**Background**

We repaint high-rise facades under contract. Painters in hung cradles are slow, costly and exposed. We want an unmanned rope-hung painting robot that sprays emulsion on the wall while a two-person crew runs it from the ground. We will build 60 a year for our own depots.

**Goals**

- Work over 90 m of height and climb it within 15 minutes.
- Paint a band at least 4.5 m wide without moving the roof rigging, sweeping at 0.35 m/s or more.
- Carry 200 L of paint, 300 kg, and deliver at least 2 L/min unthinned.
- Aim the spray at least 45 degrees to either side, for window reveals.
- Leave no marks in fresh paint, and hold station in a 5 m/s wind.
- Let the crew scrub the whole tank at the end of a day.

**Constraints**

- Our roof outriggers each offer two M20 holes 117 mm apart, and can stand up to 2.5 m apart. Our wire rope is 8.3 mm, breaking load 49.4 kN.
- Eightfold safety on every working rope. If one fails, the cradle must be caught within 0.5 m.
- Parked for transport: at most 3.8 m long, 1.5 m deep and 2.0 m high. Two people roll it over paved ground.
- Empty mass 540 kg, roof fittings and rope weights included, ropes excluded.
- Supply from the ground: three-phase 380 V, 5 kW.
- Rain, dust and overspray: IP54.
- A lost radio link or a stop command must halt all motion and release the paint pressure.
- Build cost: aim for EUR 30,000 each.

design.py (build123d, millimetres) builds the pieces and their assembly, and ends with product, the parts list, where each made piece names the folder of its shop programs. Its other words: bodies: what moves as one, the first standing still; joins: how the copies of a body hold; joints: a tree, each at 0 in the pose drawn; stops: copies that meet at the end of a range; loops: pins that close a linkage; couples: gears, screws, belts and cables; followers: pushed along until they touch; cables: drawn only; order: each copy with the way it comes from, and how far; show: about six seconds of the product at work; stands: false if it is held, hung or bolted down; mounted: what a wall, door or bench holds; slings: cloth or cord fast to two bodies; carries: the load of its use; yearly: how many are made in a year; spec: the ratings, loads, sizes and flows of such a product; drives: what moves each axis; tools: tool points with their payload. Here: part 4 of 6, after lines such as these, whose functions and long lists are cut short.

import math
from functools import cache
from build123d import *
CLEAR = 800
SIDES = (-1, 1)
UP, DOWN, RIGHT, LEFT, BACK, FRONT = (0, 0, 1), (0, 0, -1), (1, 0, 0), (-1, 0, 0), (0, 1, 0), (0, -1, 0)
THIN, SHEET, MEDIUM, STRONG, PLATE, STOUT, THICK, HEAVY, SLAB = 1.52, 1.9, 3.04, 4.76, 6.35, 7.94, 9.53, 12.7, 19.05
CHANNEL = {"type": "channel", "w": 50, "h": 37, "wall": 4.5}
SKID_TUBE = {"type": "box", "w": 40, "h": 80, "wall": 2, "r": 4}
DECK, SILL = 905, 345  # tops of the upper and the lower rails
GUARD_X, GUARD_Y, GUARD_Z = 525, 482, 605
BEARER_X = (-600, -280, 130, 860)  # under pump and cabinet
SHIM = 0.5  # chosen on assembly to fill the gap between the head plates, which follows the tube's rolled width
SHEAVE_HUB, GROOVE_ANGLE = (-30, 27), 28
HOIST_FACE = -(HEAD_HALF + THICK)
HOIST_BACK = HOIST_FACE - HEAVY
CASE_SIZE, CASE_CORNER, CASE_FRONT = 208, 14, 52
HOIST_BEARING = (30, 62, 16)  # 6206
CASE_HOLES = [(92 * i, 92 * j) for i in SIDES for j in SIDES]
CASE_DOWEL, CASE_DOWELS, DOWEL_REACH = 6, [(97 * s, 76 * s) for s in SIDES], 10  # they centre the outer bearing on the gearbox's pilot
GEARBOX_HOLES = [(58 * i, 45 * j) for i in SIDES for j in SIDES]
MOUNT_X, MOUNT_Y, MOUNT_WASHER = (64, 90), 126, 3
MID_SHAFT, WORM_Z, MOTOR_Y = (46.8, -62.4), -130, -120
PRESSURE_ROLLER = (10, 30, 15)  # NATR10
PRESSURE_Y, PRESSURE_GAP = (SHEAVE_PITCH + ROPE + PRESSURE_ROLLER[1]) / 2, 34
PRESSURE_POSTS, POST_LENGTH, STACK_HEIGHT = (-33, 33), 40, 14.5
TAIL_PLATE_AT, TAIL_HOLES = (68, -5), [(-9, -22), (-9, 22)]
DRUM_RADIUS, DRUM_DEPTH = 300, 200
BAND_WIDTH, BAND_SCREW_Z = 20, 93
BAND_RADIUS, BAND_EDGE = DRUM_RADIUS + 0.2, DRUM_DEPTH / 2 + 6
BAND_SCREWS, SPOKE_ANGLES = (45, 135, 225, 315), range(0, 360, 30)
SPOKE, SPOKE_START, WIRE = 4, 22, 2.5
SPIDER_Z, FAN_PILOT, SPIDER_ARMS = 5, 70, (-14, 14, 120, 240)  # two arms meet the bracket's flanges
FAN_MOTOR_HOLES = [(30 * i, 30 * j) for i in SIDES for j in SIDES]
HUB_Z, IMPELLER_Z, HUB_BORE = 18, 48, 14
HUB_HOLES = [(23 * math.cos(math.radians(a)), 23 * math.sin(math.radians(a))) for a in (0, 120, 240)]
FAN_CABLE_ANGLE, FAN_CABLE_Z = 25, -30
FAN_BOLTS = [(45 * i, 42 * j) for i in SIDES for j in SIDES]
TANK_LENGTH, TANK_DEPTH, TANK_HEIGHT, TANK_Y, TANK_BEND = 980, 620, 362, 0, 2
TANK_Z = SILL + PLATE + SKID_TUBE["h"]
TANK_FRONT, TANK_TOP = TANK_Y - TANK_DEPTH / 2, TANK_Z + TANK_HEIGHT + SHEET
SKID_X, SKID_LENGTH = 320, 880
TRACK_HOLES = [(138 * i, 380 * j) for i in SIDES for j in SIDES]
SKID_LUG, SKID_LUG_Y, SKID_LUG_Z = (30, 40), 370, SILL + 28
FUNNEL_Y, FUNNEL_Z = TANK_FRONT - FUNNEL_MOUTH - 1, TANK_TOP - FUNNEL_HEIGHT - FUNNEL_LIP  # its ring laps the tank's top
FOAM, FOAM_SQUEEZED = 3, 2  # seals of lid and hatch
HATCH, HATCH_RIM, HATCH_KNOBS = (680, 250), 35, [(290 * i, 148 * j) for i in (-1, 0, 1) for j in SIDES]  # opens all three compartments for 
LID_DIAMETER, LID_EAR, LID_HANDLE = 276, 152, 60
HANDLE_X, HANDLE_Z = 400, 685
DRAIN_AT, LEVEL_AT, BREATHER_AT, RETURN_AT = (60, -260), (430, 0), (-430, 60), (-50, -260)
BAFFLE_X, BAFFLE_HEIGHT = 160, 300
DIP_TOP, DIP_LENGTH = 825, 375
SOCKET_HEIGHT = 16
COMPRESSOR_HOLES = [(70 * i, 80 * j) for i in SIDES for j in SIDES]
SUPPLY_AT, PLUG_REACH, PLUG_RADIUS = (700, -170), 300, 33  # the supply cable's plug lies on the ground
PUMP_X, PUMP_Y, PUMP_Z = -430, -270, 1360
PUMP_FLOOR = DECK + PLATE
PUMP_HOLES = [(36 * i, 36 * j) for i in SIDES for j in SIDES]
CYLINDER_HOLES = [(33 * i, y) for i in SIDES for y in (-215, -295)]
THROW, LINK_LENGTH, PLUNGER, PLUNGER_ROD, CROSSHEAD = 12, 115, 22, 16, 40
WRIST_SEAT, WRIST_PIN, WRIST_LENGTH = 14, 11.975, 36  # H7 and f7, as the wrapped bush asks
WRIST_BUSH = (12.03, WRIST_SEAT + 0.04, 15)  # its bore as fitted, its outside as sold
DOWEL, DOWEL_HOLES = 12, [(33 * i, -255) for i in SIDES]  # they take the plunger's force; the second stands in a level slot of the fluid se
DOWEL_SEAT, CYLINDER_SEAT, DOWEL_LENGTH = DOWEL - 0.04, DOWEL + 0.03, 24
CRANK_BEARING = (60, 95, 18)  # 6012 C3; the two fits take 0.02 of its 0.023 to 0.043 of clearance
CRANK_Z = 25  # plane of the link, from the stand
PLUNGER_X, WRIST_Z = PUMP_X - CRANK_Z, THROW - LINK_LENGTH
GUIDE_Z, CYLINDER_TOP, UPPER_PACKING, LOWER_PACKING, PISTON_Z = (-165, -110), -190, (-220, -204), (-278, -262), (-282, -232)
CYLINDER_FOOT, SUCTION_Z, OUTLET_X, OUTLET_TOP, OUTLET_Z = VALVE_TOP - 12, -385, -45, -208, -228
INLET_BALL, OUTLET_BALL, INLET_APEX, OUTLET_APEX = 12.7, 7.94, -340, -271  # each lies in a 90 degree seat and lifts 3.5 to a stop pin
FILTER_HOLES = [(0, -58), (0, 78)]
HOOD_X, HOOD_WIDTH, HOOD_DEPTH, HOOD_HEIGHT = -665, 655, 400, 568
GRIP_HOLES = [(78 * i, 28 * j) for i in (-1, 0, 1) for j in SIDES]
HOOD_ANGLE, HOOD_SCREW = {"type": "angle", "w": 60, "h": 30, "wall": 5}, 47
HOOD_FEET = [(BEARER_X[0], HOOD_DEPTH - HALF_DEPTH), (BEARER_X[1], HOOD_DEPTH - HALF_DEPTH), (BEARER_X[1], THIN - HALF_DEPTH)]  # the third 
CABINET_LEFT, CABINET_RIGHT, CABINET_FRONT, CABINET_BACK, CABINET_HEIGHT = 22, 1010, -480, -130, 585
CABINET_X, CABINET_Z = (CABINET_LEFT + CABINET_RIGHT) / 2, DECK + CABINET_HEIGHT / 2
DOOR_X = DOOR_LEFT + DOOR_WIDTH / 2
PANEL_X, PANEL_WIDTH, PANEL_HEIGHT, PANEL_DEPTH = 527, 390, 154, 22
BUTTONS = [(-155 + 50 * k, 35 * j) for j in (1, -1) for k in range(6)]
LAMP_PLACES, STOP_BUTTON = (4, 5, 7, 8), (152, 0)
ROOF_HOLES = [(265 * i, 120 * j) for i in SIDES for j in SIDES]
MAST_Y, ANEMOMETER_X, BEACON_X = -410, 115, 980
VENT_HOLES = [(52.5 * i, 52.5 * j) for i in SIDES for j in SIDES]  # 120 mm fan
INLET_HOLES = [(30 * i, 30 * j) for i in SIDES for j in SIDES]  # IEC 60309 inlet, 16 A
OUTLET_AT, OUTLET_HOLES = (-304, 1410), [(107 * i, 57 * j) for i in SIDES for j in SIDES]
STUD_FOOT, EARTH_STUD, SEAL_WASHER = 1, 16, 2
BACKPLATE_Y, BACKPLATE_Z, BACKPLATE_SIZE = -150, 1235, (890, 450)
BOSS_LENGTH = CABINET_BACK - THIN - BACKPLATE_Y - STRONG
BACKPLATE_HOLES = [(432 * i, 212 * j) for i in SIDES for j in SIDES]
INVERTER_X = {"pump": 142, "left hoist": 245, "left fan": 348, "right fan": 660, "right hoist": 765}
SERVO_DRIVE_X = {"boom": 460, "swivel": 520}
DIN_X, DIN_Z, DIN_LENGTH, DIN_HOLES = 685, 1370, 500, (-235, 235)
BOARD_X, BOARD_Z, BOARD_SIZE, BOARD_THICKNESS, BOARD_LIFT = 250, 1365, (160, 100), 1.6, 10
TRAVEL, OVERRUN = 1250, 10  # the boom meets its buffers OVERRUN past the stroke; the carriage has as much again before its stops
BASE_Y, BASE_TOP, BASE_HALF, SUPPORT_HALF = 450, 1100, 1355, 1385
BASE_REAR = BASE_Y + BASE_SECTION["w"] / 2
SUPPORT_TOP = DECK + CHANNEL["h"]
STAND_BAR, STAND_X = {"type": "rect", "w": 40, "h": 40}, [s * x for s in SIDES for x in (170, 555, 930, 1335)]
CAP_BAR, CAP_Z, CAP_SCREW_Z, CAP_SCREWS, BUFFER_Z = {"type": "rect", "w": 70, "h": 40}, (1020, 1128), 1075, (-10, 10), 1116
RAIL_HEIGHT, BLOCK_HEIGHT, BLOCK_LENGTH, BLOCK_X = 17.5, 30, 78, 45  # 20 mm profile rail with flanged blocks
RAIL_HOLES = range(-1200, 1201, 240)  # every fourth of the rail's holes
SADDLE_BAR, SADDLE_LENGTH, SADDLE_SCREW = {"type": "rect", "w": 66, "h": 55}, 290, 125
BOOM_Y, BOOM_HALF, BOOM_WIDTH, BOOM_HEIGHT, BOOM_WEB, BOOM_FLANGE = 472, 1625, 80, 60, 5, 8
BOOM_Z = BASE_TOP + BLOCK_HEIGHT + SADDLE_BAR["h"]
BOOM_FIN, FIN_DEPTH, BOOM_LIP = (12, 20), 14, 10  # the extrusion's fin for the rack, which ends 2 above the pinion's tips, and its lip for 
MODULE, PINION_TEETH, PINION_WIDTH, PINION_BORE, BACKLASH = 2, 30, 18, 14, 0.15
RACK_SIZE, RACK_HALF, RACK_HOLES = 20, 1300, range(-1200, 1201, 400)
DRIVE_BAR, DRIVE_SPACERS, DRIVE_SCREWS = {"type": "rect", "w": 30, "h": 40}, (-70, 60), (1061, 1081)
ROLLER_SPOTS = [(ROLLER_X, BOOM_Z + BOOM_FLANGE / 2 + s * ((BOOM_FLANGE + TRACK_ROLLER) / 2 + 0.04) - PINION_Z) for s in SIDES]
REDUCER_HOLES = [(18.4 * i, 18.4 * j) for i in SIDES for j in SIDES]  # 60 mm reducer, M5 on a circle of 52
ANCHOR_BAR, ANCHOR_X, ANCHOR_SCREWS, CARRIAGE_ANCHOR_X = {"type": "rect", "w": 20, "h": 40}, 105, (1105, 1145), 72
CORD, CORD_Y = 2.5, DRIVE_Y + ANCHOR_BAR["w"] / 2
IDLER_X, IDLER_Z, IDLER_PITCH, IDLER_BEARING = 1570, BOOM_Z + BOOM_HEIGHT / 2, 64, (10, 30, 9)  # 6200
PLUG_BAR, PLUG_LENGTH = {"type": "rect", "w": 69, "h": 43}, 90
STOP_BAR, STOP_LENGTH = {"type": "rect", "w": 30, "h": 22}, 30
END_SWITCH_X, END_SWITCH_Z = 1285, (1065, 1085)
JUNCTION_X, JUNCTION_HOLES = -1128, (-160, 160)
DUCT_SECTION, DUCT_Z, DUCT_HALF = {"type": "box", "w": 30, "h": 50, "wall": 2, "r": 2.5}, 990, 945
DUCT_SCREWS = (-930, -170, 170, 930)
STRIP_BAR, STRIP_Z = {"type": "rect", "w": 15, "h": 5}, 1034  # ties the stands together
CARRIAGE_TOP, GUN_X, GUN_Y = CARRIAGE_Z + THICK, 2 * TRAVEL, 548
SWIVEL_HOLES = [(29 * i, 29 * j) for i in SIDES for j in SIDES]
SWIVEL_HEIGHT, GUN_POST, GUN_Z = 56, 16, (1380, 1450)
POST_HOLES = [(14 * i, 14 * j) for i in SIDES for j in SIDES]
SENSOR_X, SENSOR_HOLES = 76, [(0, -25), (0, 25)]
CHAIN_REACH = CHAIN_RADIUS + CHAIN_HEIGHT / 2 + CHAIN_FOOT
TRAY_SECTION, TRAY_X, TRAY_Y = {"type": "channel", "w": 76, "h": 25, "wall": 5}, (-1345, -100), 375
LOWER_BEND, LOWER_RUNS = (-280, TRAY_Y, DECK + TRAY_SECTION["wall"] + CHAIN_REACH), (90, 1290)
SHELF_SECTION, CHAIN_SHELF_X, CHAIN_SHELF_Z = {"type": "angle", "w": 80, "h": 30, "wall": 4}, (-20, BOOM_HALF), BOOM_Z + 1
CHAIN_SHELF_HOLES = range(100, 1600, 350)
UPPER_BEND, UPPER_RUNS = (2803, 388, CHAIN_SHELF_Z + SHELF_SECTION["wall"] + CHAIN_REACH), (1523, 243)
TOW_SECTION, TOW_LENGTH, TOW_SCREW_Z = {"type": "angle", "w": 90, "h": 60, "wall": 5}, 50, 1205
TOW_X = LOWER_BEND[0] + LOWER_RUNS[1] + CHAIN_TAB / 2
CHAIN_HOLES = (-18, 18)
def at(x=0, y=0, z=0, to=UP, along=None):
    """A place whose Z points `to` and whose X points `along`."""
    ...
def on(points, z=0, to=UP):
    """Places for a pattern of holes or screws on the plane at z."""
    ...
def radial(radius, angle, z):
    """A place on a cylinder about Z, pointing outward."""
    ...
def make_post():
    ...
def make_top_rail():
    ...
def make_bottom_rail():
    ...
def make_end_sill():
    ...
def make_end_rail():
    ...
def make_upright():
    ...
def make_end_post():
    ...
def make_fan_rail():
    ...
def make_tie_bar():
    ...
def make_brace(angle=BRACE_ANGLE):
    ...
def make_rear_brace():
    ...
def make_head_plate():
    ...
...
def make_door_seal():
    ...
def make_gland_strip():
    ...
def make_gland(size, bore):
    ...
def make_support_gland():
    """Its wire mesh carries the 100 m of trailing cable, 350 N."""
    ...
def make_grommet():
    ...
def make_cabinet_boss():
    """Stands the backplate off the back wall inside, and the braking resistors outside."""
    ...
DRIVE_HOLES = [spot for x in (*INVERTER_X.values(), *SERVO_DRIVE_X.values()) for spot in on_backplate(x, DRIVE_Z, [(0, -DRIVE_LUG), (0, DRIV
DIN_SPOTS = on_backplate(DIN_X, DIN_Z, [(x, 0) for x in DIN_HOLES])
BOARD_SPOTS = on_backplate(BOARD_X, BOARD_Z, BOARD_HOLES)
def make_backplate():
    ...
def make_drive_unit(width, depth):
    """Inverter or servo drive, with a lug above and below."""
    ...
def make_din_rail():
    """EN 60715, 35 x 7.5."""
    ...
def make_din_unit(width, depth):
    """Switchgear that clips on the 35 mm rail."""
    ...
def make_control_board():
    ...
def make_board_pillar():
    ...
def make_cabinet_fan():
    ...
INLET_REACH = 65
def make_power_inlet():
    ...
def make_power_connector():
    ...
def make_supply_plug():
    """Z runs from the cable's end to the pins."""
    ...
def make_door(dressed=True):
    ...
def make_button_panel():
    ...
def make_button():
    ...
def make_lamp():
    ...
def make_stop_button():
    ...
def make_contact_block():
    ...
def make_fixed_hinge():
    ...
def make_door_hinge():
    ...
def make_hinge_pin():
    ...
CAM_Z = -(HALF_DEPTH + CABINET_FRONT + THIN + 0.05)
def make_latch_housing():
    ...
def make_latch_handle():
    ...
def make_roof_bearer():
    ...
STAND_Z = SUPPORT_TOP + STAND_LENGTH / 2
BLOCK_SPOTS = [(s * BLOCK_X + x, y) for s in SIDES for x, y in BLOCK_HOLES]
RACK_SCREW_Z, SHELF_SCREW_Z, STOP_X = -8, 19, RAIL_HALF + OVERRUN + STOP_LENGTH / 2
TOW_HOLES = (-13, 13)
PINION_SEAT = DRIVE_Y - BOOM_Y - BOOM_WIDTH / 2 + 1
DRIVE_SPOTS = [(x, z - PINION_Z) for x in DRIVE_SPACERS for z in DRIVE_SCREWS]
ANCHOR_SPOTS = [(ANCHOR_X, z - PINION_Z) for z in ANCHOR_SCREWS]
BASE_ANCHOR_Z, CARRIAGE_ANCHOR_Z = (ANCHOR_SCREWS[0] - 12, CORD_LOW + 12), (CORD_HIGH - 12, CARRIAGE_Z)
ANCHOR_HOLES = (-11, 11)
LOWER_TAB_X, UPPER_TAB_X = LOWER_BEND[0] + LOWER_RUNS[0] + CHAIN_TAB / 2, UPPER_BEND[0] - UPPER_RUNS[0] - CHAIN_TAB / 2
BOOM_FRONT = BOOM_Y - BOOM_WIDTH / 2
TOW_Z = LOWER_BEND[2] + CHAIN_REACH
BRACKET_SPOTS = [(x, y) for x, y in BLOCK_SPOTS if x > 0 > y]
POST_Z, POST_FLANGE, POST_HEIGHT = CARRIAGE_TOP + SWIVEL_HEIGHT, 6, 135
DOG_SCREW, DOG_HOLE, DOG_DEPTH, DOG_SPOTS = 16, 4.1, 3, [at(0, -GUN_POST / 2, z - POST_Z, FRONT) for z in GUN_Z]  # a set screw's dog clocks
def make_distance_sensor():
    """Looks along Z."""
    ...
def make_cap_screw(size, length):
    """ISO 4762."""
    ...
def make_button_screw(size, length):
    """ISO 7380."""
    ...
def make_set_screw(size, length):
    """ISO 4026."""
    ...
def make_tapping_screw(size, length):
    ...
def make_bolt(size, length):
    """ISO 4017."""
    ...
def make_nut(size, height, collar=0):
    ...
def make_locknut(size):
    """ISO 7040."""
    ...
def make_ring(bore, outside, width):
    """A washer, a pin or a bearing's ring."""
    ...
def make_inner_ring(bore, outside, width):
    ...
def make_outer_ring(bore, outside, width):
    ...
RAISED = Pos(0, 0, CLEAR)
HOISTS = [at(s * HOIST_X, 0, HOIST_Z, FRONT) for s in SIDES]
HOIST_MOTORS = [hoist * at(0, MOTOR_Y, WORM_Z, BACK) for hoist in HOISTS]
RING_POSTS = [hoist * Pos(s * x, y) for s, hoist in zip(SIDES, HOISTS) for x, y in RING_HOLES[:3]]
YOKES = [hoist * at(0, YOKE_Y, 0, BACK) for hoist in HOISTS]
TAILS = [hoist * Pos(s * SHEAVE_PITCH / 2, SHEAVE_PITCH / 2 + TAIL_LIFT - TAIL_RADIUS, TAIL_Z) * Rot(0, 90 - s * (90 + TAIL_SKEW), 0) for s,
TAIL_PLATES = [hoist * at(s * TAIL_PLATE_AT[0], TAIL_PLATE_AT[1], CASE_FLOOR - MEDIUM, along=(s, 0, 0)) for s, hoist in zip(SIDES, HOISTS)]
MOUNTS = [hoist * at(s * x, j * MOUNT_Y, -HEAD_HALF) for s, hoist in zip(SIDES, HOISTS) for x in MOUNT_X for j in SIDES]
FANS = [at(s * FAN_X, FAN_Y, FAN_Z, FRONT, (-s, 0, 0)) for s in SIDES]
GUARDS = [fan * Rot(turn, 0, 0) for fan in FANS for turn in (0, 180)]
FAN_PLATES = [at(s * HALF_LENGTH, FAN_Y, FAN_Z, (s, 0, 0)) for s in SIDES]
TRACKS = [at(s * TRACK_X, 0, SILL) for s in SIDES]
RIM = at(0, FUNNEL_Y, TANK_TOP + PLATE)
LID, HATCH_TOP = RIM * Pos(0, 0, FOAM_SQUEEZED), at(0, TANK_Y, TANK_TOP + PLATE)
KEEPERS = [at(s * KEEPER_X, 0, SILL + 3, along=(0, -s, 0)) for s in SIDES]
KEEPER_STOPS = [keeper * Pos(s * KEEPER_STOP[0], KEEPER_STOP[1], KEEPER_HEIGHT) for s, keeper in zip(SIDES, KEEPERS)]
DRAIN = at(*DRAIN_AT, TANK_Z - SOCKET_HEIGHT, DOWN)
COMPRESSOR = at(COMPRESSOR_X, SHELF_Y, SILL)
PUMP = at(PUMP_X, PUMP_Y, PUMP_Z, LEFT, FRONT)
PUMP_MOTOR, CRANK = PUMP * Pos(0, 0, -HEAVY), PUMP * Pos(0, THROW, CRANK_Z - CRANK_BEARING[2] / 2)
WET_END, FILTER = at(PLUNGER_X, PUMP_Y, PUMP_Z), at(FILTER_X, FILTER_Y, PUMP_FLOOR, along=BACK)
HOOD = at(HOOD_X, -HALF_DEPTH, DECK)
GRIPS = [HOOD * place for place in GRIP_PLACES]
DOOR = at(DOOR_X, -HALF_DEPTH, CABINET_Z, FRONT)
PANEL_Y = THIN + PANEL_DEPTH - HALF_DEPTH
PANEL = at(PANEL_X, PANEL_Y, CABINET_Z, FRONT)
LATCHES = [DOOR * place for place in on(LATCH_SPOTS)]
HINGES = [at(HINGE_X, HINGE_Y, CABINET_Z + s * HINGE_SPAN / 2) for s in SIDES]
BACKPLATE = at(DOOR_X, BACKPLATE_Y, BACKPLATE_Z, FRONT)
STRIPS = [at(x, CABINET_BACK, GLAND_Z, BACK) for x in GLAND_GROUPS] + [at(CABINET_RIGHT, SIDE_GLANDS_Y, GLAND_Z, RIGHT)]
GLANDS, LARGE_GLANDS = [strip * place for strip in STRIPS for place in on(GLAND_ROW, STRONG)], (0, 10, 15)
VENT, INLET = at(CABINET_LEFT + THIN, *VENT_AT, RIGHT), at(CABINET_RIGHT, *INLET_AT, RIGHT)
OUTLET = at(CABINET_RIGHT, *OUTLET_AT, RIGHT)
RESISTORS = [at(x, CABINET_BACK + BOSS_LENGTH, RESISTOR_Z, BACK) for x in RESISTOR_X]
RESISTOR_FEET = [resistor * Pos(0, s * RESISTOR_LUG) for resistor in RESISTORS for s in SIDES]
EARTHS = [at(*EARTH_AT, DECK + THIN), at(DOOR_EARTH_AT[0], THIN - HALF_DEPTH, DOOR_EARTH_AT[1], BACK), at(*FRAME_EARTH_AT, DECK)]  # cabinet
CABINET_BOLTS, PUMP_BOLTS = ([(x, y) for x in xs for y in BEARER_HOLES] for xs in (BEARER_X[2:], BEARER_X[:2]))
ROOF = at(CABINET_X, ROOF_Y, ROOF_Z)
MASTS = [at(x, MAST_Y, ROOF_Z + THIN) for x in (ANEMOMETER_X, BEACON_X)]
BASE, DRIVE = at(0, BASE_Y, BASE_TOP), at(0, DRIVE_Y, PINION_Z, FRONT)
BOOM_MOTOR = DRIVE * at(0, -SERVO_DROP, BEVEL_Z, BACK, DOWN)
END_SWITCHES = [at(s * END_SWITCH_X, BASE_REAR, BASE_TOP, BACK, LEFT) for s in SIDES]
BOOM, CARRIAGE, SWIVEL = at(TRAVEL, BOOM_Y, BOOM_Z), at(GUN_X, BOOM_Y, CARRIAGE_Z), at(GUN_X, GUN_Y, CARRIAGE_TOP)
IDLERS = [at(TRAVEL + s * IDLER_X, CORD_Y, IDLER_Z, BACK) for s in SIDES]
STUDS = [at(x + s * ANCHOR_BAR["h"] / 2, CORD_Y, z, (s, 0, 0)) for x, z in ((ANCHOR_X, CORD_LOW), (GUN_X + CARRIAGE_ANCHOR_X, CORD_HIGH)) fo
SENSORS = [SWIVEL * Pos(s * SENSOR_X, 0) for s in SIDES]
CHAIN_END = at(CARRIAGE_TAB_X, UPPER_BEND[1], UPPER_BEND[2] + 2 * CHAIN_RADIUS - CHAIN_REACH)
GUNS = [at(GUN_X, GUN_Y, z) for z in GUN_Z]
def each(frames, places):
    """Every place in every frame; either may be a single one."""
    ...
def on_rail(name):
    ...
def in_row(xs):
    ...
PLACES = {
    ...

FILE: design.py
    # Hoists
    "Hoist plate": each(HOISTS, at(z=HOIST_BACK)),
    "Sheave case": HOISTS,
    "Traction sheave": HOISTS,
    "Hoist gearbox": HOISTS,
    "Hoist shaft": HOISTS,
    "Hoist worm wheel": each(HOISTS, at(*MID_SHAFT)),
    "Hoist stator": HOIST_MOTORS,
    "Hoist rotor": HOIST_MOTORS,
    "Hoist brake": HOIST_MOTORS,
    "Hoist encoder": HOIST_MOTORS,
    "Gearbox screw": each(HOISTS, on(GEARBOX_HOLES, HOIST_FACE)),
    "Roller spacer": each(RING_POSTS, at(z=HOIST_FACE)),
    "Guide ring": [hoist * at(0, 0, -s * HEAVY / 2, (0, 0, s), (s, 0, 0)) for s, hoist in zip(SIDES, HOISTS)],
    "Roller screw": each(RING_POSTS, at(z=HEAVY / 2)),
    "Sheave inner ring": each(HOISTS, at(z=SHEAVE_HUB[1])),
    "Sheave outer ring": each(HOISTS, at(z=SHEAVE_HUB[1])),
    "Case dowel": each(HOISTS, on(CASE_DOWELS, HOIST_FACE - DOWEL_REACH)),
    "Case screw": each(HOISTS, on(CASE_HOLES, HOIST_BACK, DOWN)),
    "Tail tube": TAILS,
    "Tail plate": TAIL_PLATES,
    "Tail screw": each(TAIL_PLATES, on(TAIL_HOLES, 0, DOWN)),
    "Pressure yoke": YOKES,
    "Pressure cheek": each(HOISTS, [at(0, PRESSURE_Y, z) for z in (PRESSURE_ROLLER[2] / 2, -PRESSURE_ROLLER[2] / 2 - PLATE)]),
    "Pressure roller": each(HOISTS, at(0, PRESSURE_Y, -PRESSURE_ROLLER[2] / 2)),
    "Pressure bolt": each(HOISTS, at(0, PRESSURE_Y, PRESSURE_ROLLER[2] / 2 + PLATE)),
    "Pressure nut": each(HOISTS, at(0, PRESSURE_Y, -PRESSURE_ROLLER[2] / 2 - PLATE, DOWN)),
    "Disc springs": each(YOKES, on([(x, 0) for x in PRESSURE_POSTS], HEAVY)),
    "Shoulder screw": each(HOISTS, [at(x, CASE_SIZE / 2, 0, BACK) for x in PRESSURE_POSTS]),
    "Hoist screw": each(MOUNTS, at(z=MOUNT_WASHER)),
    "Hoist washer": MOUNTS,
    # Fans
    "Fan drum": FANS,
    "Fan spider": each(FANS, at(z=SPIDER_Z)),
    "Fan bracket": each(FAN_PLATES, at(z=PLATE)),
    "Guard band": GUARDS,
    "Guard spoke": each(GUARDS, [Rot(0, 0, a) * at(SPOKE_START + SPOKE_LENGTH / 2, 0, BAND_EDGE - SPOKE / 2) for a in SPOKE_ANGLES]),
    "Guard spiral": each(GUARDS, at(z=BAND_EDGE + WIRE / 2)),
    "Guard boss": each(GUARDS, at(z=BAND_EDGE)),
    "Guard screw": each(GUARDS, [radial(BAND_RADIUS + MEDIUM, a, BAND_SCREW_Z) for a in BAND_SCREWS]),
    "Fan stator": each(FANS, at(z=SPIDER_Z)),
    "Fan rotor": each(FANS, at(z=SPIDER_Z)),
    "Fan motor screw": each(FANS, on(FAN_MOTOR_HOLES, SPIDER_Z + STRONG)),
    "Fan hub": FANS,
    "Hub set screw": each(FANS, radial(16, 180, HUB_SCREW_Z)),
    "Impeller": each(FANS, at(z=IMPELLER_Z)),
    "Impeller screw": each(FANS, on(HUB_HOLES, IMPELLER_Z + MEDIUM)),
    "Fan screw": each(FAN_PLATES, on(FAN_BOLTS, 0, DOWN)),
    "Fan nut": each(FAN_PLATES, on(FAN_BOLTS, PLATE + STRONG)),
    # Tank and compressor
    "Roller track": TRACKS,
    "Track screw": [track * at(s * x, y, 3) for s, track in zip(SIDES, TRACKS) for x, y in TRACK_HOLES[2:]],
    "Tank keeper": KEEPERS,
    "Keeper screw": each(KEEPERS, on([(y, 0) for _, y in TRACK_HOLES[:2]], STRONG)),
    "Out-stop screw": each(KEEPER_STOPS, at(z=STRONG)),
    "Out-stop nut": each(KEEPER_STOPS, at(to=DOWN)),
    "Track nut": each(TRACKS, on(TRACK_HOLES, -CHANNEL["wall"], DOWN)),
    "Tank shell": [at(0, TANK_Y, TANK_Z)],
    "Tank end": [at(s * (TANK_LENGTH / 2 - SHEET), TANK_Y, TANK_Z, (s, 0, 0), (0, s, 0)) for s in SIDES],
    "Tank baffle": [at(s * BAFFLE_X, TANK_Y, TANK_Z + SHEET, (s, 0, 0), (0, s, 0)) for s in SIDES],
    "Tank top": [at(0, TANK_Y, TANK_TOP - SHEET)],
    "Hatch frame": [HATCH_TOP * Pos(0, 0, -PLATE)],
    "Hatch seal": [HATCH_TOP],
    "Hatch cover": [HATCH_TOP * Pos(0, 0, FOAM_SQUEEZED)],
    "Skid": [at(s * SKID_X, TANK_Y, TANK_Z - SKID_TUBE["h"] / 2, along=BACK) for s in SIDES],
    "Skid tab": [at(s * SKID_X, -GUARD_Y, SILL) for s in SIDES],
    "Skid lug": [at(s * (SKID_X - (SKID_TUBE["w"] + SKID_LUG[0]) / 2), SKID_LUG_Y, SKID_LUG_Z) for s in SIDES],
    "Tank screw": [at(s * SKID_X, -GUARD_Y, SILL + PLATE) for s in SIDES],
    "Tank nut": [at(s * SKID_X, -GUARD_Y, SILL - CHANNEL["wall"], DOWN) for s in SIDES],
    "Dip tube": [at(PLUNGER_X, PUMP_Y, DIP_TOP - DIP_LENGTH / 2, RIGHT, UP)],
    "Suction strainer": [at(PLUNGER_X, PUMP_Y, DIP_TOP - DIP_LENGTH)],
    "Return tube": [at(*RETURN_AT, DIP_TOP - RETURN_LENGTH / 2, RIGHT, UP)],
    "Tank socket": [at(*DRAIN_AT, TANK_Z, DOWN), at(*LEVEL_AT, TANK_TOP), at(*BREATHER_AT, TANK_TOP)],
    "Funnel": [at(0, FUNNEL_Y, FUNNEL_Z)],
    "Filler neck": [at(0, FUNNEL_Y, FUNNEL_Z + THIN, RIGHT)],
    "Funnel ring": [RIM * Pos(0, 0, -PLATE)],
    "Lid seal": [RIM],
    "Funnel lid": [LID],
    "Lid handle": [LID * Pos(0, 0, MEDIUM)],
    "Handle screw": each(LID, on([(s * LID_HANDLE, 0) for s in SIDES], 0, DOWN)),

    "Lid knob": each(LID, on([(s * LID_EAR, 0) for s in SIDES], MEDIUM)) + each(HATCH_TOP, on(HATCH_KNOBS, FOAM_SQUEEZED + MEDIUM)),
    "Tank handle": [at(s * HANDLE_X, TANK_FRONT, HANDLE_Z, FRONT) for s in SIDES],
    "Drain valve": [DRAIN],
    "Drain lever": [DRAIN],
    "Level sensor": [at(*LEVEL_AT, TANK_TOP + SOCKET_HEIGHT)],
    "Breather": [at(*BREATHER_AT, TANK_TOP + SOCKET_HEIGHT)],
    "Suction clamp": [at(PLUNGER_X, PUMP_Y, DIP_TOP), WET_END * at(z=SUCTION_Z, to=DOWN)],
    "Return clamp": [at(*RETURN_AT, DIP_TOP)],
    "Compressor": [COMPRESSOR],
    "Air receiver": [COMPRESSOR],
    "Compressor screw": each(COMPRESSOR, on(COMPRESSOR_HOLES, 6)),
    "Compressor nut": each(COMPRESSOR, on(COMPRESSOR_HOLES, -STRONG, DOWN)),
    "Supply gland": [at(*SUPPLY_AT, SILL - STRONG, DOWN)],
    # Pump and hood
    "Pump foot": [at(PUMP_X, PUMP_Y, DECK)],
    "Pump stand": [PUMP_MOTOR],
    "Pump gusset": [at(PUMP_X + HEAVY, PUMP_Y + PLATE / 2, PUMP_FLOOR, FRONT)],
    "Pump foot screw": on(PUMP_BOLTS, PUMP_FLOOR),
    "Pump foot nut": on(PUMP_BOLTS, DECK - CHANNEL["wall"], DOWN),
    "Pump gearbox": [PUMP_MOTOR],
    "Pump shaft": [PUMP_MOTOR],
    "Pump stator": [PUMP_MOTOR],
    "Pump rotor": [PUMP_MOTOR],
    "Pump motor screw": each(PUMP, on(PUMP_HOLES)),
    "Eccentric": [PUMP * Pos(0, THROW) * Rot(0, 0, 90)],
    "Crank inner ring": [CRANK],
    "Crank outer ring": [CRANK],
    "Pump link": [PUMP * Pos(0, THROW, CRANK_Z - SLAB / 2)],
    "Wrist bush": [PUMP * Pos(0, WRIST_Z, CRANK_Z - WRIST_BUSH[2] / 2)],
    "Crank washer": [PUMP * Pos(0, 0, ECCENTRIC_Z[1])],
    "Crank screw": [PUMP * Pos(0, 0, ECCENTRIC_Z[1] + 3)],
    "Pump cylinder": [WET_END],
    "Crosshead bush": [WET_END],
    "Packing": [WET_END],
    "Piston packing": [WET_END],
    "Packing nut": [WET_END],
    "Foot valve": [WET_END],
    "Inlet ball": [WET_END * Pos(0, 0, seated(INLET_BALL, INLET_APEX))],
    "Outlet ball": [WET_END * Pos(0, 0, seated(OUTLET_BALL, OUTLET_APEX))],
    "Plunger": [WET_END],
    "Wrist pin": [WET_END * at(-WRIST_LENGTH / 2, 0, WRIST_Z, RIGHT)],
    "Cylinder screw": each(PUMP, on(CYLINDER_HOLES, 2 * CRANK_Z)),
    "Cylinder dowel": each(PUMP, on(DOWEL_HOLES, -DOWEL_LENGTH / 2)),
    "Paint filter": [FILTER],
    "Filter screw": each(FILTER, on(FILTER_HOLES, 8)),
    "Hood front": [HOOD],
    "Hood back": [HOOD],
    "Hood top": [HOOD * Pos(0, 0, HOOD_HEIGHT)],
    "Hood foot": on(HOOD_FEET, DECK),
    "Hood foot screw": each(HOOD, FOOT_SCREWS),
    "Hood knob": on(HOOD_SCREWS, DECK + HOOD_ANGLE["wall"]),
    "Grip bezel": GRIPS,
    "Grip": each(GRIPS, at(z=-THIN)),
    "Grip screw": each(GRIPS, on(GRIP_HOLES, THIN)),
    # Cabinet
    "Cabinet shell": [at(CABINET_X, CABINET_BACK, DECK)],
    "Left side": [at(CABINET_LEFT, CABINET_BACK, DECK, RIGHT)],
    "Right side": [at(CABINET_RIGHT - THIN, CABINET_BACK, DECK, RIGHT)],
    "Cabinet face": [at(CABINET_X, CABINET_FRONT + THIN, CABINET_Z, FRONT)],
    "Gland strip": STRIPS,
    "Cabinet boss": each(BACKPLATE, on(BACKPLATE_HOLES, -STRONG - BOSS_LENGTH)) + each(RESISTOR_FEET, at(z=-BOSS_LENGTH)),
    "Roof bearer": [ROOF * at(x, 0, 0, DOWN, BACK) for x, y in ROOF_HOLES if y > 0],
    "Cabinet screw": on(CABINET_BOLTS, DECK + THIN + SEAL_WASHER),
    "Cabinet washer": on(CABINET_BOLTS, DECK + THIN),
    "Cabinet nut": on(CABINET_BOLTS, DECK - CHANNEL["wall"], DOWN),
    "Earth stud": EARTHS,
    "Earth lug": each(EARTHS, at(z=STUD_FOOT)),
    "Earth nut": each(EARTHS, at(z=STUD_FOOT + 3)),
    "Large gland": [GLANDS[k] for k in LARGE_GLANDS],
    "Small gland": [place for k, place in enumerate(GLANDS) if k not in LARGE_GLANDS],
    "Grommet": [at(x, MAST_Y, DECK + CABINET_HEIGHT) for x in (ANEMOMETER_X, BEACON_X)] + [fan * radial(DRUM_RADIUS, -s * FAN_CABLE_ANGLE, FAN_CABLE_Z) for s, fan in zip(SIDES, FANS)],
    "Cabinet fan": [VENT],
    "Vent screw": each(VENT, on(VENT_HOLES, -THIN, DOWN)),
    "Exit filter": [OUTLET],
    "Outlet screw": each(OUTLET, on(OUTLET_HOLES, 6)),
    "Power inlet": [INLET],
    "Inlet screw": each(INLET, on(INLET_HOLES, 6)),
    "Power connector": [INLET * at(0, -40, INLET_REACH, FRONT)],
    "Supply plug": [at(SUPPLY_AT[0], SUPPLY_AT[1] - PLUG_REACH, PLUG_RADIUS - CLEAR, FRONT)],
    "Backplate": [BACKPLATE * Pos(0, 0, -STRONG)],
    "Backplate screw": each(BACKPLATE, on(BACKPLATE_HOLES)),
    "Inverter": in_row(INVERTER_X.values()),
    "Servo drive": in_row(SERVO_DRIVE_X.values()),
    "Braking resistor": RESISTORS,
    "Resistor screw": each(RESISTOR_FEET, at(z=2)),
    "Drive screw": each(BACKPLATE, on(DRIVE_HOLES, 3)),
    "DIN rail": [at(DIN_X, BACKPLATE_Y, DIN_Z, FRONT)],
    "DIN screw": each(BACKPLATE, on(DIN_SPOTS, 1)),
    "Main breaker": on_rail("breaker"),
    "Branch breaker": on_rail("compressor breaker") + on_rail("control breaker"),
    "Contactor": on_rail("first contactor") + on_rail("second contactor"),
    "Terminal block": on_rail("terminals"),
    "Safety relay": on_rail("relay"),
    "Safety receiver": on_rail("receiver"),
    "Power supply": on_rail("supply"),
    "Board pillar": each(BACKPLATE, on(BOARD_SPOTS)),
    "Control board": [at(BOARD_X, BACKPLATE_Y - BOARD_LIFT, BOARD_Z, FRONT)],
    "Board screw": each(BACKPLATE, on(BOARD_SPOTS, BOARD_LIFT + BOARD_THICKNESS)),
    "Door seal": [at(DOOR_X, CABINET_FRONT, CABINET_Z, FRONT)],
    "Door": [DOOR * Pos(0, 0, -THIN)],
    "Button panel": [at(PANEL_X, PANEL_Y, CABINET_Z, BACK)],
    "Fixed knuckle": HINGES,
    "Door knuckle": HINGES,
    "Hinge pin": HINGES,
    "Button": each(PANEL, on([spot for k, spot in enumerate(BUTTONS) if k not in LAMP_PLACES])),
    "Lamp": each(PANEL, on([BUTTONS[k] for k in LAMP_PLACES])),
    "Stop button": each(PANEL, on([STOP_BUTTON])),
    "Contact block": each(PANEL, on([*BUTTONS, STOP_BUTTON], -THIN)),
    "Latch housing": LATCHES,
    "Latch handle": LATCHES,
    "Latch nut": each(LATCHES, at(z=-THIN, to=DOWN)),
    "Latch cam": each(LATCHES, at(z=CAM_Z - MEDIUM)),
    "Cam screw": each(LATCHES, at(z=CAM_Z - MEDIUM, to=DOWN)),
    "Roof": [ROOF],
    "Roof screw": each(ROOF, on(ROOF_HOLES, THIN)),
    "Anemometer": MASTS[:1],
    "Wind cups": MASTS[:1],
    "Beacon post": MASTS[1:],
    "Beacon dome": MASTS[1:],
    "Mast nut": each(MASTS, at(z=-THIN, to=DOWN)),
    # Base of the slide
    "Base beam": [at(0, BASE_Y, BASE_TOP, DOWN)],
    "Stand": [at(x, BASE_Y, STAND_Z, RIGHT, UP) for x in STAND_X],
    "Beam screw": each(BASE, on([(x, 0) for x in STAND_X])),
    "Stand screw": on([(x, BASE_Y) for x in STAND_X], SUPPORT_TOP - CHANNEL["wall"], DOWN),
    "End cap": [at(s * (BASE_HALF + CAP_BAR["h"] / 2), BASE_Y, sum(CAP_Z) / 2, (s, 0, 0), UP) for s in SIDES],
    "Cap screw": [at(s * (BASE_HALF + CAP_BAR["h"]), BASE_Y + y, CAP_SCREW_Z, (s, 0, 0)) for s in SIDES for y in CAP_SCREWS],
    "Buffer": [at(s * BASE_HALF, BASE_Y, BUFFER_Z, (-s, 0, 0)) for s in SIDES],
    "Guide rail": [BASE, BOOM * Pos(0, 0, BOOM_HEIGHT)],
    "Rail screw": each([BASE, BOOM * Pos(0, 0, BOOM_HEIGHT)], on([(x, 0) for x in RAIL_HOLES], RAIL_HEIGHT - 8.5)),
    "Drive plate": [DRIVE],
    "Drive spacer": [at(x, BASE_REAR + DRIVE_BAR["h"] / 2, sum(DRIVE_SCREWS) / 2, BACK, UP) for x in DRIVE_SPACERS],
    "Drive plate screw": each(DRIVE, on(DRIVE_SPOTS, -1.6, DOWN)),
    "Drive plate washer": each(DRIVE, on(DRIVE_SPOTS, 0, DOWN)),
    "Boom reducer": [DRIVE],
    "Reducer shaft": [DRIVE],
    "Boom servo": [BOOM_MOTOR],
    "Servo rotor": [BOOM_MOTOR],
    "Reducer screw": each(DRIVE, on(REDUCER_HOLES, STOUT)),
    "Pinion": [DRIVE * Pos(0, 0, PINION_SEAT) * Rot(0, 0, 90)],
    "Pinion washer": [DRIVE * Pos(0, 0, PINION_SEAT + PINION_WIDTH)],
    "Pinion screw": [DRIVE * Pos(0, 0, PINION_SEAT + PINION_WIDTH + 1.5)],
    "Track roller": each(DRIVE, on(ROLLER_SPOTS, STOUT)),
    "Track roller washer": each(DRIVE, on(ROLLER_SPOTS, 0, DOWN)),
    "Track roller nut": each(DRIVE, on(ROLLER_SPOTS, -1.6, DOWN)),
    "Base anchor": [at(ANCHOR_X, CORD_Y, sum(BASE_ANCHOR_Z) / 2, RIGHT, UP)],
    "Anchor screw": each(DRIVE, on(ANCHOR_SPOTS, -ANCHOR_BAR["w"], DOWN)),
    "Cord stud": STUDS,
    "Stud nut": STUDS,
    "End switch": END_SWITCHES,
    "End switch screw": each(END_SWITCHES, on([(0, z - BASE_TOP) for z in END_SWITCH_Z], 14)),
    "Junction box": [at(JUNCTION_X, BASE_Y, SUPPORT_TOP)],
    "Junction screw": on([(JUNCTION_X + x, BASE_Y) for x in JUNCTION_HOLES], SUPPORT_TOP + 4),
    "Cable duct": [at(0, BASE_Y + (STAND_BAR["w"] + DUCT_SECTION["w"]) / 2, DUCT_Z)],
    "Duct screw": [at(x, BASE_Y + STAND_BAR["w"] / 2 + DUCT_SECTION["wall"], DUCT_Z, BACK) for x in DUCT_SCREWS],
    "Tie strip": [at(0, BASE_Y - (STAND_BAR["w"] + STRIP_BAR["h"]) / 2, STRIP_Z, FRONT)],
    "Strip screw": [at(x, BASE_Y - STAND_BAR["w"] / 2 - STRIP_BAR["h"], STRIP_Z, FRONT) for x in STAND_X],
    "Chain tray": [at(sum(TRAY_X) / 2, TRAY_Y, DECK)],
    "Tray screw": on([(x, TRAY_Y) for x in BEARER_X[:2]], DECK + TRAY_SECTION["wall"]),
    "Lower chain": [at(*LOWER_BEND, BACK, LEFT)],
    "Upper chain": [at(*UPPER_BEND, FRONT)],
    "Chain screw": [at(x, middle + y, z, to) for x, middle, z, to in ((LOWER_TAB_X, TRAY_Y, LOWER_BEND[2] - CHAIN_REACH + 4, UP), (TOW_X, TRAY_Y, TOW_Z - 4, DOWN), (UPPER_TAB_X, UPPER_BEND[1], UPPER_BEND[2] - CHAIN_REACH + 4, UP)) for y in CHAIN_HOLES],
    "Chain bolt": each(CHAIN_END, on([(0, y) for y in CHAIN_HOLES], 4)),
    "Chain nut": each(CHAIN_END, on([(0, y) for y in CHAIN_HOLES], -MEDIUM, DOWN)),
    # Boom
    "Boom": [BOOM],
    "Saddle": [at(TRAVEL, BASE_Y, BOOM_Z - SADDLE_BAR["h"] / 2)],
    "Saddle screw": on([(TRAVEL + s * SADDLE_SCREW, BASE_Y) for s in SIDES], BOOM_Z - SADDLE_BAR["h"], DOWN),
    "Boom block": [BASE * Pos(TRAVEL + s * BLOCK_X, 0) for s in SIDES],
    "Boom block screw": each(BASE * Pos(TRAVEL, 0), on(BLOCK_SPOTS, BLOCK_HEIGHT - 10, DOWN)),
    "Rack": [BOOM * Pos(0, BOOM_FIN[1])],
    "Rack screw": each(BOOM, [at(x, BOOM_FIN[1] + RACK_SIZE - 6, RACK_SCREW_Z, BACK) for x in RACK_HOLES]),
    "Boom plug": [at(TRAVEL + s * (BOOM_HALF - PLUG_LENGTH / 2), BOOM_Y + (BOOM_WIDTH - PLUG_BAR["w"]) / 2 - BOOM_WEB, IDLER_Z, (0, 0, s), (s, 0, 0)) for s in SIDES],
    "Idler": IDLERS,
    "Idler inner ring": each(IDLERS, at(z=-IDLER_BEARING[2] / 2)),
    "Idler outer ring": each(IDLERS, at(z=-IDLER_BEARING[2] / 2)),
    "Idler spacer": each(IDLERS, at(z=BOOM_Y + BOOM_WIDTH / 2 - CORD_Y)),
    "Idler screw": each(IDLERS, at(z=IDLER_BEARING[2] / 2)),
    "Rail stop": each(BOOM, on([(s * STOP_X, 0) for s in SIDES], BOOM_HEIGHT + STOP_BAR["h"] / 2)),
    "Stop screw": each(BOOM, on([(s * STOP_X, 0) for s in SIDES], BOOM_HEIGHT + STOP_BAR["h"])),
    "Chain shelf": [at(TRAVEL + sum(CHAIN_SHELF_X) / 2, BOOM_FRONT, CHAIN_SHELF_Z, along=LEFT)],
    "Tow angle": [at(TOW_X, BOOM_FRONT, TOW_Z, along=LEFT)],
    "Shelf screw": [at(TRAVEL + x, BOOM_FRONT - SHELF_SECTION["wall"], BOOM_Z + SHELF_SCREW_Z, FRONT) for x in CHAIN_SHELF_HOLES] + [at(TOW_X + x, BOOM_FRONT - TOW_SECTION["wall"], TOW_SCREW_Z, FRONT) for x in TOW_HOLES],
    # Carriage and guns
    "Carriage block": each(CARRIAGE, on([(s * BLOCK_X, 0) for s in SIDES], -BLOCK_HEIGHT)),
    "Carriage plate": [CARRIAGE],
    "Carriage screw": each(CARRIAGE, on([spot for spot in BLOCK_SPOTS if spot not in BRACKET_SPOTS], THICK) + on(BRACKET_SPOTS, THICK + MEDIUM)),
    "Chain bracket": [CARRIAGE * Pos(0, 0, THICK)],
    "Carriage anchor": [at(GUN_X + CARRIAGE_ANCHOR_X, CORD_Y, sum(CARRIAGE_ANCHOR_Z) / 2, RIGHT, UP)],
    "Carriage anchor screw": on([(GUN_X + CARRIAGE_ANCHOR_X + x, CORD_Y) for x in ANCHOR_HOLES], CARRIAGE_TOP),
    "Swivel case": [SWIVEL],
    "Swivel output": [SWIVEL],
    "Swivel screw": each(SWIVEL, on(SWIVEL_HOLES, 8)),
    "Gun post": [at(GUN_X, GUN_Y, POST_Z)],
    "Post screw": each(at(GUN_X, GUN_Y, POST_Z), on(POST_HOLES, POST_FLANGE)),
    "Spray gun": GUNS,
    "Tip guard": GUNS,
    "Gun set screw": each(GUNS, at(0, DOG_DEPTH - GUN_POST / 2 - DOG_SCREW, 0, FRONT)),
    "Range finder": SENSORS[:1],
    "Camera": SENSORS[1:],
    "Sensor screw": each(SENSORS, on(SENSOR_HOLES, 3)),
}


def fitted(name, piece):
    return [RAISED * place * piece for place in PLACES[name]]


if __name__ == "__main__":
    assembly = Compound(children=[
        *fitted("Post", make_post()),  # Post
        *fitted("Top rail", make_top_rail()),  # Top rail
        *fitted("Bottom rail", make_bottom_rail()),  # Bottom rail
        *fitted("End sill", make_end_sill()),  # End sill
        *fitted("End rail", make_end_rail()),  # End rail
        *fitted("Upright", make_upright()),  # Upright
        *fitted("End post", make_end_post()),  # End post
        *fitted("Fan rail", make_fan_rail()),  # Fan rail
        *fitted("Tie bar", make_tie_bar()),  # Tie bar
        *fitted("Brace", make_brace()),  # Brace
        *fitted("Rear brace", make_rear_brace()),  # Rear brace
        *fitted("Head plate", make_head_plate()),  # Head plate
        *fitted("Foot plate", make_foot_plate()),  # Foot plate
        *fitted("Guard post", make_guard_post()),  # Guard post
        *fitted("Rear guard", make_rear_guard()),  # Rear guard
        *fitted("Side guard", make_side_guard()),  # Side guard
        *fitted("Gate bar", make_gate_bar()),  # Gate bar
        *fitted("Gate screw", make_cap_screw(8, 16)),  # Gate screw
        *fitted("Track bearer", make_track_bearer()),  # Track bearer
        *fitted("Deck bearer", make_deck_bearer()),  # Deck bearer
        *fitted("Slide support", make_slide_support()),  # Slide support
        *fitted("Fan plate", make_fan_plate()),  # Fan plate
        *fitted("Hoist lug", make_hoist_lug()),  # Hoist lug
        *fitted("Compressor shelf", make_compressor_shelf()),  # Compressor shelf
        *fitted("Caster plate", make_caster_plate()),  # Caster plate
        *fitted("Caster fork", make_caster_fork()),  # Caster fork
        *fitted("Caster wheel", make_caster_wheel()),  # Caster wheel
        *fitted("Caster screw", make_cap_screw(8, 16)),  # Caster screw
        *fitted("Cable clip", make_cable_clip()),  # Cable clip
        *fitted("Distance sensor", make_distance_sensor()),  # Distance sensor
        *fitted("Distance sensor screw", make_button_screw(4, 8)),  # Distance sensor screw
        *fitted("Hanger plate", make_hanger_plate()),  # Hanger plate
        *fitted("Rope socket", make_rope_socket()),  # Rope socket
        *fitted("Socket bolt", make_bolt(16, 55)),  # Socket bolt
        *fitted("Socket nut", make_locknut(16)),  # Socket nut
        *fitted("Striker", make_striker()),  # Striker
        *fitted("Striker screw", make_set_screw(8, 10)),  # Striker screw
        *fitted("Rope weight", make_rope_weight()),  # Rope weight
        *fitted("Rope guide", make_rope_guide()),  # Rope guide
        *fitted("Guide sleeve", make_guide_sleeve()),  # Guide sleeve
        *fitted("Guide shim", make_ring(11, 17, SHIM)),  # Guide shim
        *fitted("Guide bolt", make_bolt(10, 80)),  # Guide bolt
        *fitted("Guide nut", make_locknut(10)),  # Guide nut
        *fitted("Lock case", make_lock_case()),  # Lock case
        *fitted("Lock arm", make_lock_arm()),  # Lock arm
        *fitted("Lock bolt", make_bolt(12, 80)),  # Lock bolt
        *fitted("Lock nut", make_locknut(12)),  # Lock nut
        *fitted("Lock shim", make_ring(13, 19, SHIM)),  # Lock shim
        *fitted("Switch bracket", make_switch_bracket()),  # Switch bracket
        *fitted("Bracket screw", make_button_screw(6, 12)),  # Bracket screw
        *fitted("Limit switch", make_limit_switch()),  # Limit switch
        *fitted("Switch lever", make_switch_lever()),  # Switch lever
        *fitted("Switch screw", make_button_screw(5, 12)),  # Switch screw
        *fitted("Hoist plate", make_hoist_plate()),  # Hoist plate
        *fitted("Sheave case", make_sheave_case()),  # Sheave case
        *fitted("Traction sheave", make_traction_sheave()),  # Traction sheave
        *fitted("Hoist gearbox", make_hoist_gearbox()),  # Hoist gearbox
        *fitted("Hoist shaft", make_hoist_shaft()),  # Hoist shaft
        *fitted("Hoist worm wheel", make_worm_wheel()),  # Hoist worm wheel
        *fitted("Hoist stator", make_hoist_stator()),  # Hoist stator
        *fitted("Hoist rotor", make_hoist_rotor()),  # Hoist rotor
        *fitted("Hoist brake", make_hoist_brake()),  # Hoist brake
        *fitted("Hoist encoder", make_hoist_encoder()),  # Hoist encoder
        *fitted("Gearbox screw", make_cap_screw(10, 30)),  # Gearbox screw
        *fitted("Roller spacer", make_roller_spacer()),  # Roller spacer
        *fitted("Guide ring", make_guide_ring()),  # Guide ring
        *fitted("Roller screw", make_button_screw(10, 50)),  # Roller screw
        *fitted("Sheave inner ring", make_inner_ring(*HOIST_BEARING)),  # Sheave inner ring
        *fitted("Sheave outer ring", make_outer_ring(*HOIST_BEARING)),  # Sheave outer ring
        *fitted("Case dowel", make_ring(0, CASE_DOWEL, 2 * DOWEL_REACH)),  # Case dowel
        *fitted("Case screw", make_cap_screw(6, 25)),  # Case screw
        *fitted("Tail tube", make_tail_tube()),  # Tail tube
        *fitted("Tail plate", make_tail_plate()),  # Tail plate
        *fitted("Tail screw", make_button_screw(6, 12)),  # Tail screw
        *fitted("Pressure yoke", make_pressure_yoke()),  # Pressure yoke
        *fitted("Pressure cheek", make_pressure_cheek()),  # Pressure cheek
        *fitted("Pressure roller", make_ring(*PRESSURE_ROLLER)),  # Pressure roller
        *fitted("Pressure bolt", make_bolt(10, 40)),  # Pressure bolt
        *fitted("Pressure nut", make_locknut(10)),  # Pressure nut
        *fitted("Disc springs", make_ring(10.2, 20, STACK_HEIGHT)),  # Disc springs
        *fitted("Shoulder screw", make_shoulder_screw()),  # Shoulder screw
        *fitted("Hoist screw", make_cap_screw(12, 25)),  # Hoist screw
        *fitted("Hoist washer", make_ring(13, 25.4, MOUNT_WASHER)),  # Hoist washer
        *fitted("Fan drum", make_fan_drum()),  # Fan drum
        *fitted("Fan spider", make_fan_spider()),  # Fan spider
        *fitted("Fan bracket", make_fan_bracket()),  # Fan bracket
        *fitted("Guard band", make_guard_band()),  # Guard band
        *fitted("Guard spoke", make_guard_spoke()),  # Guard spoke
        *fitted("Guard spiral", make_guard_spiral()),  # Guard spiral
        *fitted("Guard boss", make_guard_boss()),  # Guard boss
        *fitted("Guard screw", make_tapping_screw(4.2, 9.5)),  # Guard screw
        *fitted("Fan stator", make_fan_stator()),  # Fan stator
        *fitted("Fan rotor", make_fan_rotor()),  # Fan rotor
        *fitted("Fan motor screw", make_cap_screw(6, 12)),  # Fan motor screw
        *fitted("Fan hub", make_fan_hub()),  # Fan hub
        *fitted("Hub set screw", make_set_screw(5, 10)),  # Hub set screw
        *fitted("Impeller", make_impeller()),  # Impeller
        *fitted("Impeller screw", make_cap_screw(5, 10)),  # Impeller screw
        *fitted("Fan screw", make_cap_screw(8, 25)),  # Fan screw
        *fitted("Fan nut", make_locknut(8)),  # Fan nut
        *fitted("Roller track", make_roller_track()),  # Roller track
        *fitted("Track screw", make_button_screw(6, 16)),  # Track screw
        *fitted("Tank keeper", make_tank_keeper()),  # Tank keeper
        *fitted("Keeper screw", make_button_screw(6, 20)),  # Keeper screw
        *fitted("Out-stop screw", make_cap_screw(6, 14)),  # Out-stop screw
        *fitted("Out-stop nut", make_locknut(6)),  # Out-stop nut
        *fitted("Track nut", make_locknut(6)),  # Track nut
        *fitted("Tank shell", make_tank_shell()),  # Tank shell
        *fitted("Tank end", make_tank_end()),  # Tank end
        *fitted("Tank baffle", make_tank_baffle()),  # Tank baffle
        *fitted("Tank top", make_tank_top()),  # Tank top
        *fitted("Hatch frame", make_hatch_frame()),  # Hatch frame
        *fitted("Hatch seal", make_hatch_seal()),  # Hatch seal
        *fitted("Hatch cover", make_hatch_cover()),  # Hatch cover
        *fitted("Skid", make_skid()),  # Skid
        *fitted("Skid tab", make_skid_tab()),  # Skid tab
        *fitted("Skid lug", make_skid_lug()),  # Skid lug
        *fitted("Tank screw", make_cap_screw(8, 25)),  # Tank screw
        *fitted("Tank nut", make_locknut(8)),  # Tank nut
        *fitted("Dip tube", make_dip_tube()),  # Dip tube
        *fitted("Suction strainer", make_suction_strainer()),  # Suction strainer
        *fitted("Return tube", make_return_tube()),  # Return tube
        *fitted("Tank socket", make_tank_socket()),  # Tank socket
        *fitted("Funnel", make_funnel()),  # Funnel
        *fitted("Filler neck", make_filler_neck()),  # Filler neck
        *fitted("Funnel ring", make_funnel_ring()),  # Funnel ring
        *fitted("Lid seal", make_ring(LID_DIAMETER - 26, LID_DIAMETER - 6, FOAM)),  # Lid seal
        *fitted("Funnel lid", make_funnel_lid()),  # Funnel lid
        *fitted("Lid handle", make_lid_handle()),  # Lid handle
        *fitted("Handle screw", make_button_screw(5, 12)),  # Handle screw
        *fitted("Lid knob", make_star_knob()),  # Lid knob
        *fitted("Tank handle", make_tank_handle()),  # Tank handle

        *fitted("Drain valve", make_drain_valve()),  # Drain valve
        *fitted("Drain lever", make_drain_lever()),  # Drain lever
        *fitted("Level sensor", make_level_sensor()),  # Level sensor
        *fitted("Breather", make_breather()),  # Breather
        *fitted("Suction clamp", make_hose_clamp(DIP_TUBE)),  # Suction clamp
        *fitted("Return clamp", make_hose_clamp(RETURN_TUBE)),  # Return clamp
        *fitted("Compressor", make_compressor()),  # Compressor
        *fitted("Air receiver", make_air_receiver()),  # Air receiver
        *fitted("Compressor screw", make_cap_screw(6, 20)),  # Compressor screw
        *fitted("Compressor nut", make_locknut(6)),  # Compressor nut
        *fitted("Supply gland", make_support_gland()),  # Supply gland
        *fitted("Pump foot", make_pump_foot()),  # Pump foot
        *fitted("Pump stand", make_pump_stand()),  # Pump stand
        *fitted("Pump gusset", make_pump_gusset()),  # Pump gusset
        *fitted("Pump foot screw", make_cap_screw(8, 25)),  # Pump foot screw
        *fitted("Pump foot nut", make_locknut(8)),  # Pump foot nut
        *fitted("Pump gearbox", make_pump_gearbox()),  # Pump gearbox
        *fitted("Pump shaft", make_pump_shaft()),  # Pump shaft
        *fitted("Pump stator", make_pump_stator()),  # Pump stator
        *fitted("Pump rotor", make_pump_rotor()),  # Pump rotor
        *fitted("Pump motor screw", make_cap_screw(8, 25)),  # Pump motor screw
        *fitted("Eccentric", make_eccentric()),  # Eccentric
        *fitted("Crank inner ring", make_inner_ring(*CRANK_BEARING)),  # Crank inner ring
        *fitted("Crank outer ring", make_outer_ring(*CRANK_BEARING)),  # Crank outer ring
        *fitted("Pump link", make_pump_link()),  # Pump link
        *fitted("Wrist bush", make_ring(*WRIST_BUSH)),  # Wrist bush
        *fitted("Crank washer", make_ring(8.5, 34, 3)),  # Crank washer
        *fitted("Crank screw", make_cap_screw(8, 20)),  # Crank screw
        *fitted("Pump cylinder", make_pump_cylinder()),  # Pump cylinder
        *fitted("Crosshead bush", make_liner(CROSSHEAD, CROSSHEAD + 4.04, GUIDE_Z, 0.06)),  # Crosshead bush
        *fitted("Packing", make_liner(PLUNGER_ROD, 28, UPPER_PACKING)),  # Packing
        *fitted("Piston packing", make_liner(PLUNGER, 32, LOWER_PACKING)),  # Piston packing
        *fitted("Packing nut", make_packing_nut()),  # Packing nut
        *fitted("Foot valve", make_foot_valve()),  # Foot valve
        *fitted("Inlet ball", make_ball(INLET_BALL)),  # Inlet ball
        *fitted("Outlet ball", make_ball(OUTLET_BALL)),  # Outlet ball
        *fitted("Plunger", make_plunger()),  # Plunger
        *fitted("Wrist pin", make_ring(0, WRIST_PIN, WRIST_LENGTH)),  # Wrist pin
        *fitted("Cylinder screw", make_cap_screw(10, 60)),  # Cylinder screw
        *fitted("Cylinder dowel", make_ring(0, DOWEL, DOWEL_LENGTH)),  # Cylinder dowel
        *fitted("Paint filter", make_paint_filter()),  # Paint filter
        *fitted("Filter screw", make_cap_screw(6, 14)),  # Filter screw
        *fitted("Hood front", make_hood_front()),  # Hood front
        *fitted("Hood back", make_hood_back()),  # Hood back
        *fitted("Hood top", make_hood_top()),  # Hood top
        *fitted("Hood foot", make_hood_foot()),  # Hood foot
        *fitted("Hood foot screw", make_button_screw(5, 8)),  # Hood foot screw
        *fitted("Hood knob", make_star_knob()),  # Hood knob
        *fitted("Grip bezel", make_grip_bezel()),  # Grip bezel
        *fitted("Grip", make_grip()),  # Grip
        *fitted("Grip screw", make_tapping_screw(2.9, 9.5)),  # Grip screw
        *fitted("Cabinet shell", make_cabinet_shell()),  # Cabinet shell
        *fitted("Left side", make_left_side()),  # Left side
        *fitted("Right side", make_right_side()),  # Right side
        *fitted("Cabinet face", make_cabinet_face()),  # Cabinet face
        *fitted("Gland strip", make_gland_strip()),  # Gland strip
        *fitted("Cabinet boss", make_cabinet_boss()),  # Cabinet boss
        *fitted("Roof bearer", make_roof_bearer()),  # Roof bearer
        *fitted("Cabinet screw", make_cap_screw(8, 20)),  # Cabinet screw
        *fitted("Cabinet washer", make_ring(8.4, 18, SEAL_WASHER)),  # Cabinet washer
        *fitted("Cabinet nut", make_locknut(8)),  # Cabinet nut
        *fitted("Earth stud", make_earth_stud()),  # Earth stud
        *fitted("Earth lug", make_ring(6.4, 12, 3)),  # Earth lug
        *fitted("Earth nut", make_locknut(6)),  # Earth nut
        *fitted("Large gland", make_gland(20, 13.2)),  # Large gland
        *fitted("Small gland", make_gland(20, 8.2)),  # Small gland
        *fitted("Grommet", make_grommet()),  # Grommet
        *fitted("Cabinet fan", make_cabinet_fan()),  # Cabinet fan
        *fitted("Vent screw", make_tapping_screw(4.2, 13)),  # Vent screw
        *fitted("Exit filter", make_exit_filter()),  # Exit filter
        *fitted("Outlet screw", make_tapping_screw(4.2, 13)),  # Outlet screw
        *fitted("Power inlet", make_power_inlet()),  # Power inlet
        *fitted("Inlet screw", make_tapping_screw(4.2, 13)),  # Inlet screw
        *fitted("Power connector", make_power_connector()),  # Power connector
        *fitted("Supply plug", make_supply_plug()),  # Supply plug
        *fitted("Backplate", make_backplate()),  # Backplate
        *fitted("Backplate screw", make_button_screw(6, 16)),  # Backplate screw
        *fitted("Inverter", make_drive_unit(85, 140)),  # Inverter
        *fitted("Servo drive", make_drive_unit(50, 140)),  # Servo drive
        *fitted("Braking resistor", make_braking_resistor()),  # Braking resistor
        *fitted("Resistor screw", make_cap_screw(6, 12)),  # Resistor screw
        *fitted("Drive screw", make_button_screw(4, 8)),  # Drive screw
        *fitted("DIN rail", make_din_rail()),  # DIN rail
        *fitted("DIN screw", make_button_screw(4, 6)),  # DIN screw
        *fitted("Main breaker", make_din_unit(72, 76)),  # Main breaker
        *fitted("Branch breaker", make_din_unit(18, 76)),  # Branch breaker
        *fitted("Contactor", make_din_unit(45, 90)),  # Contactor
        *fitted("Terminal block", make_din_unit(72, 56)),  # Terminal block
        *fitted("Safety relay", make_din_unit(22.5, 110)),  # Safety relay
        *fitted("Safety receiver", make_din_unit(45, 90)),  # Safety receiver
        *fitted("Power supply", make_din_unit(54, 110)),  # Power supply
        *fitted("Board pillar", make_board_pillar()),  # Board pillar
        *fitted("Control board", make_control_board()),  # Control board
        *fitted("Board screw", make_button_screw(3, 6)),  # Board screw
        *fitted("Door seal", make_door_seal()),  # Door seal
        *fitted("Door", make_door()),  # Door
        *fitted("Button panel", make_button_panel()),  # Button panel
        *fitted("Fixed knuckle", make_fixed_hinge()),  # Fixed knuckle
        *fitted("Door knuckle", make_door_hinge()),  # Door knuckle
        *fitted("Hinge pin", make_hinge_pin()),  # Hinge pin
        *fitted("Button", make_button()),  # Button
        *fitted("Lamp", make_lamp()),  # Lamp
        *fitted("Stop button", make_stop_button()),  # Stop button
        *fitted("Contact block", make_contact_block()),  # Contact block
        *fitted("Latch housing", make_latch_housing()),  # Latch housing
        *fitted("Latch handle", make_latch_handle()),  # Latch handle
        *fitted("Latch nut", make_nut(22, 6)),  # Latch nut
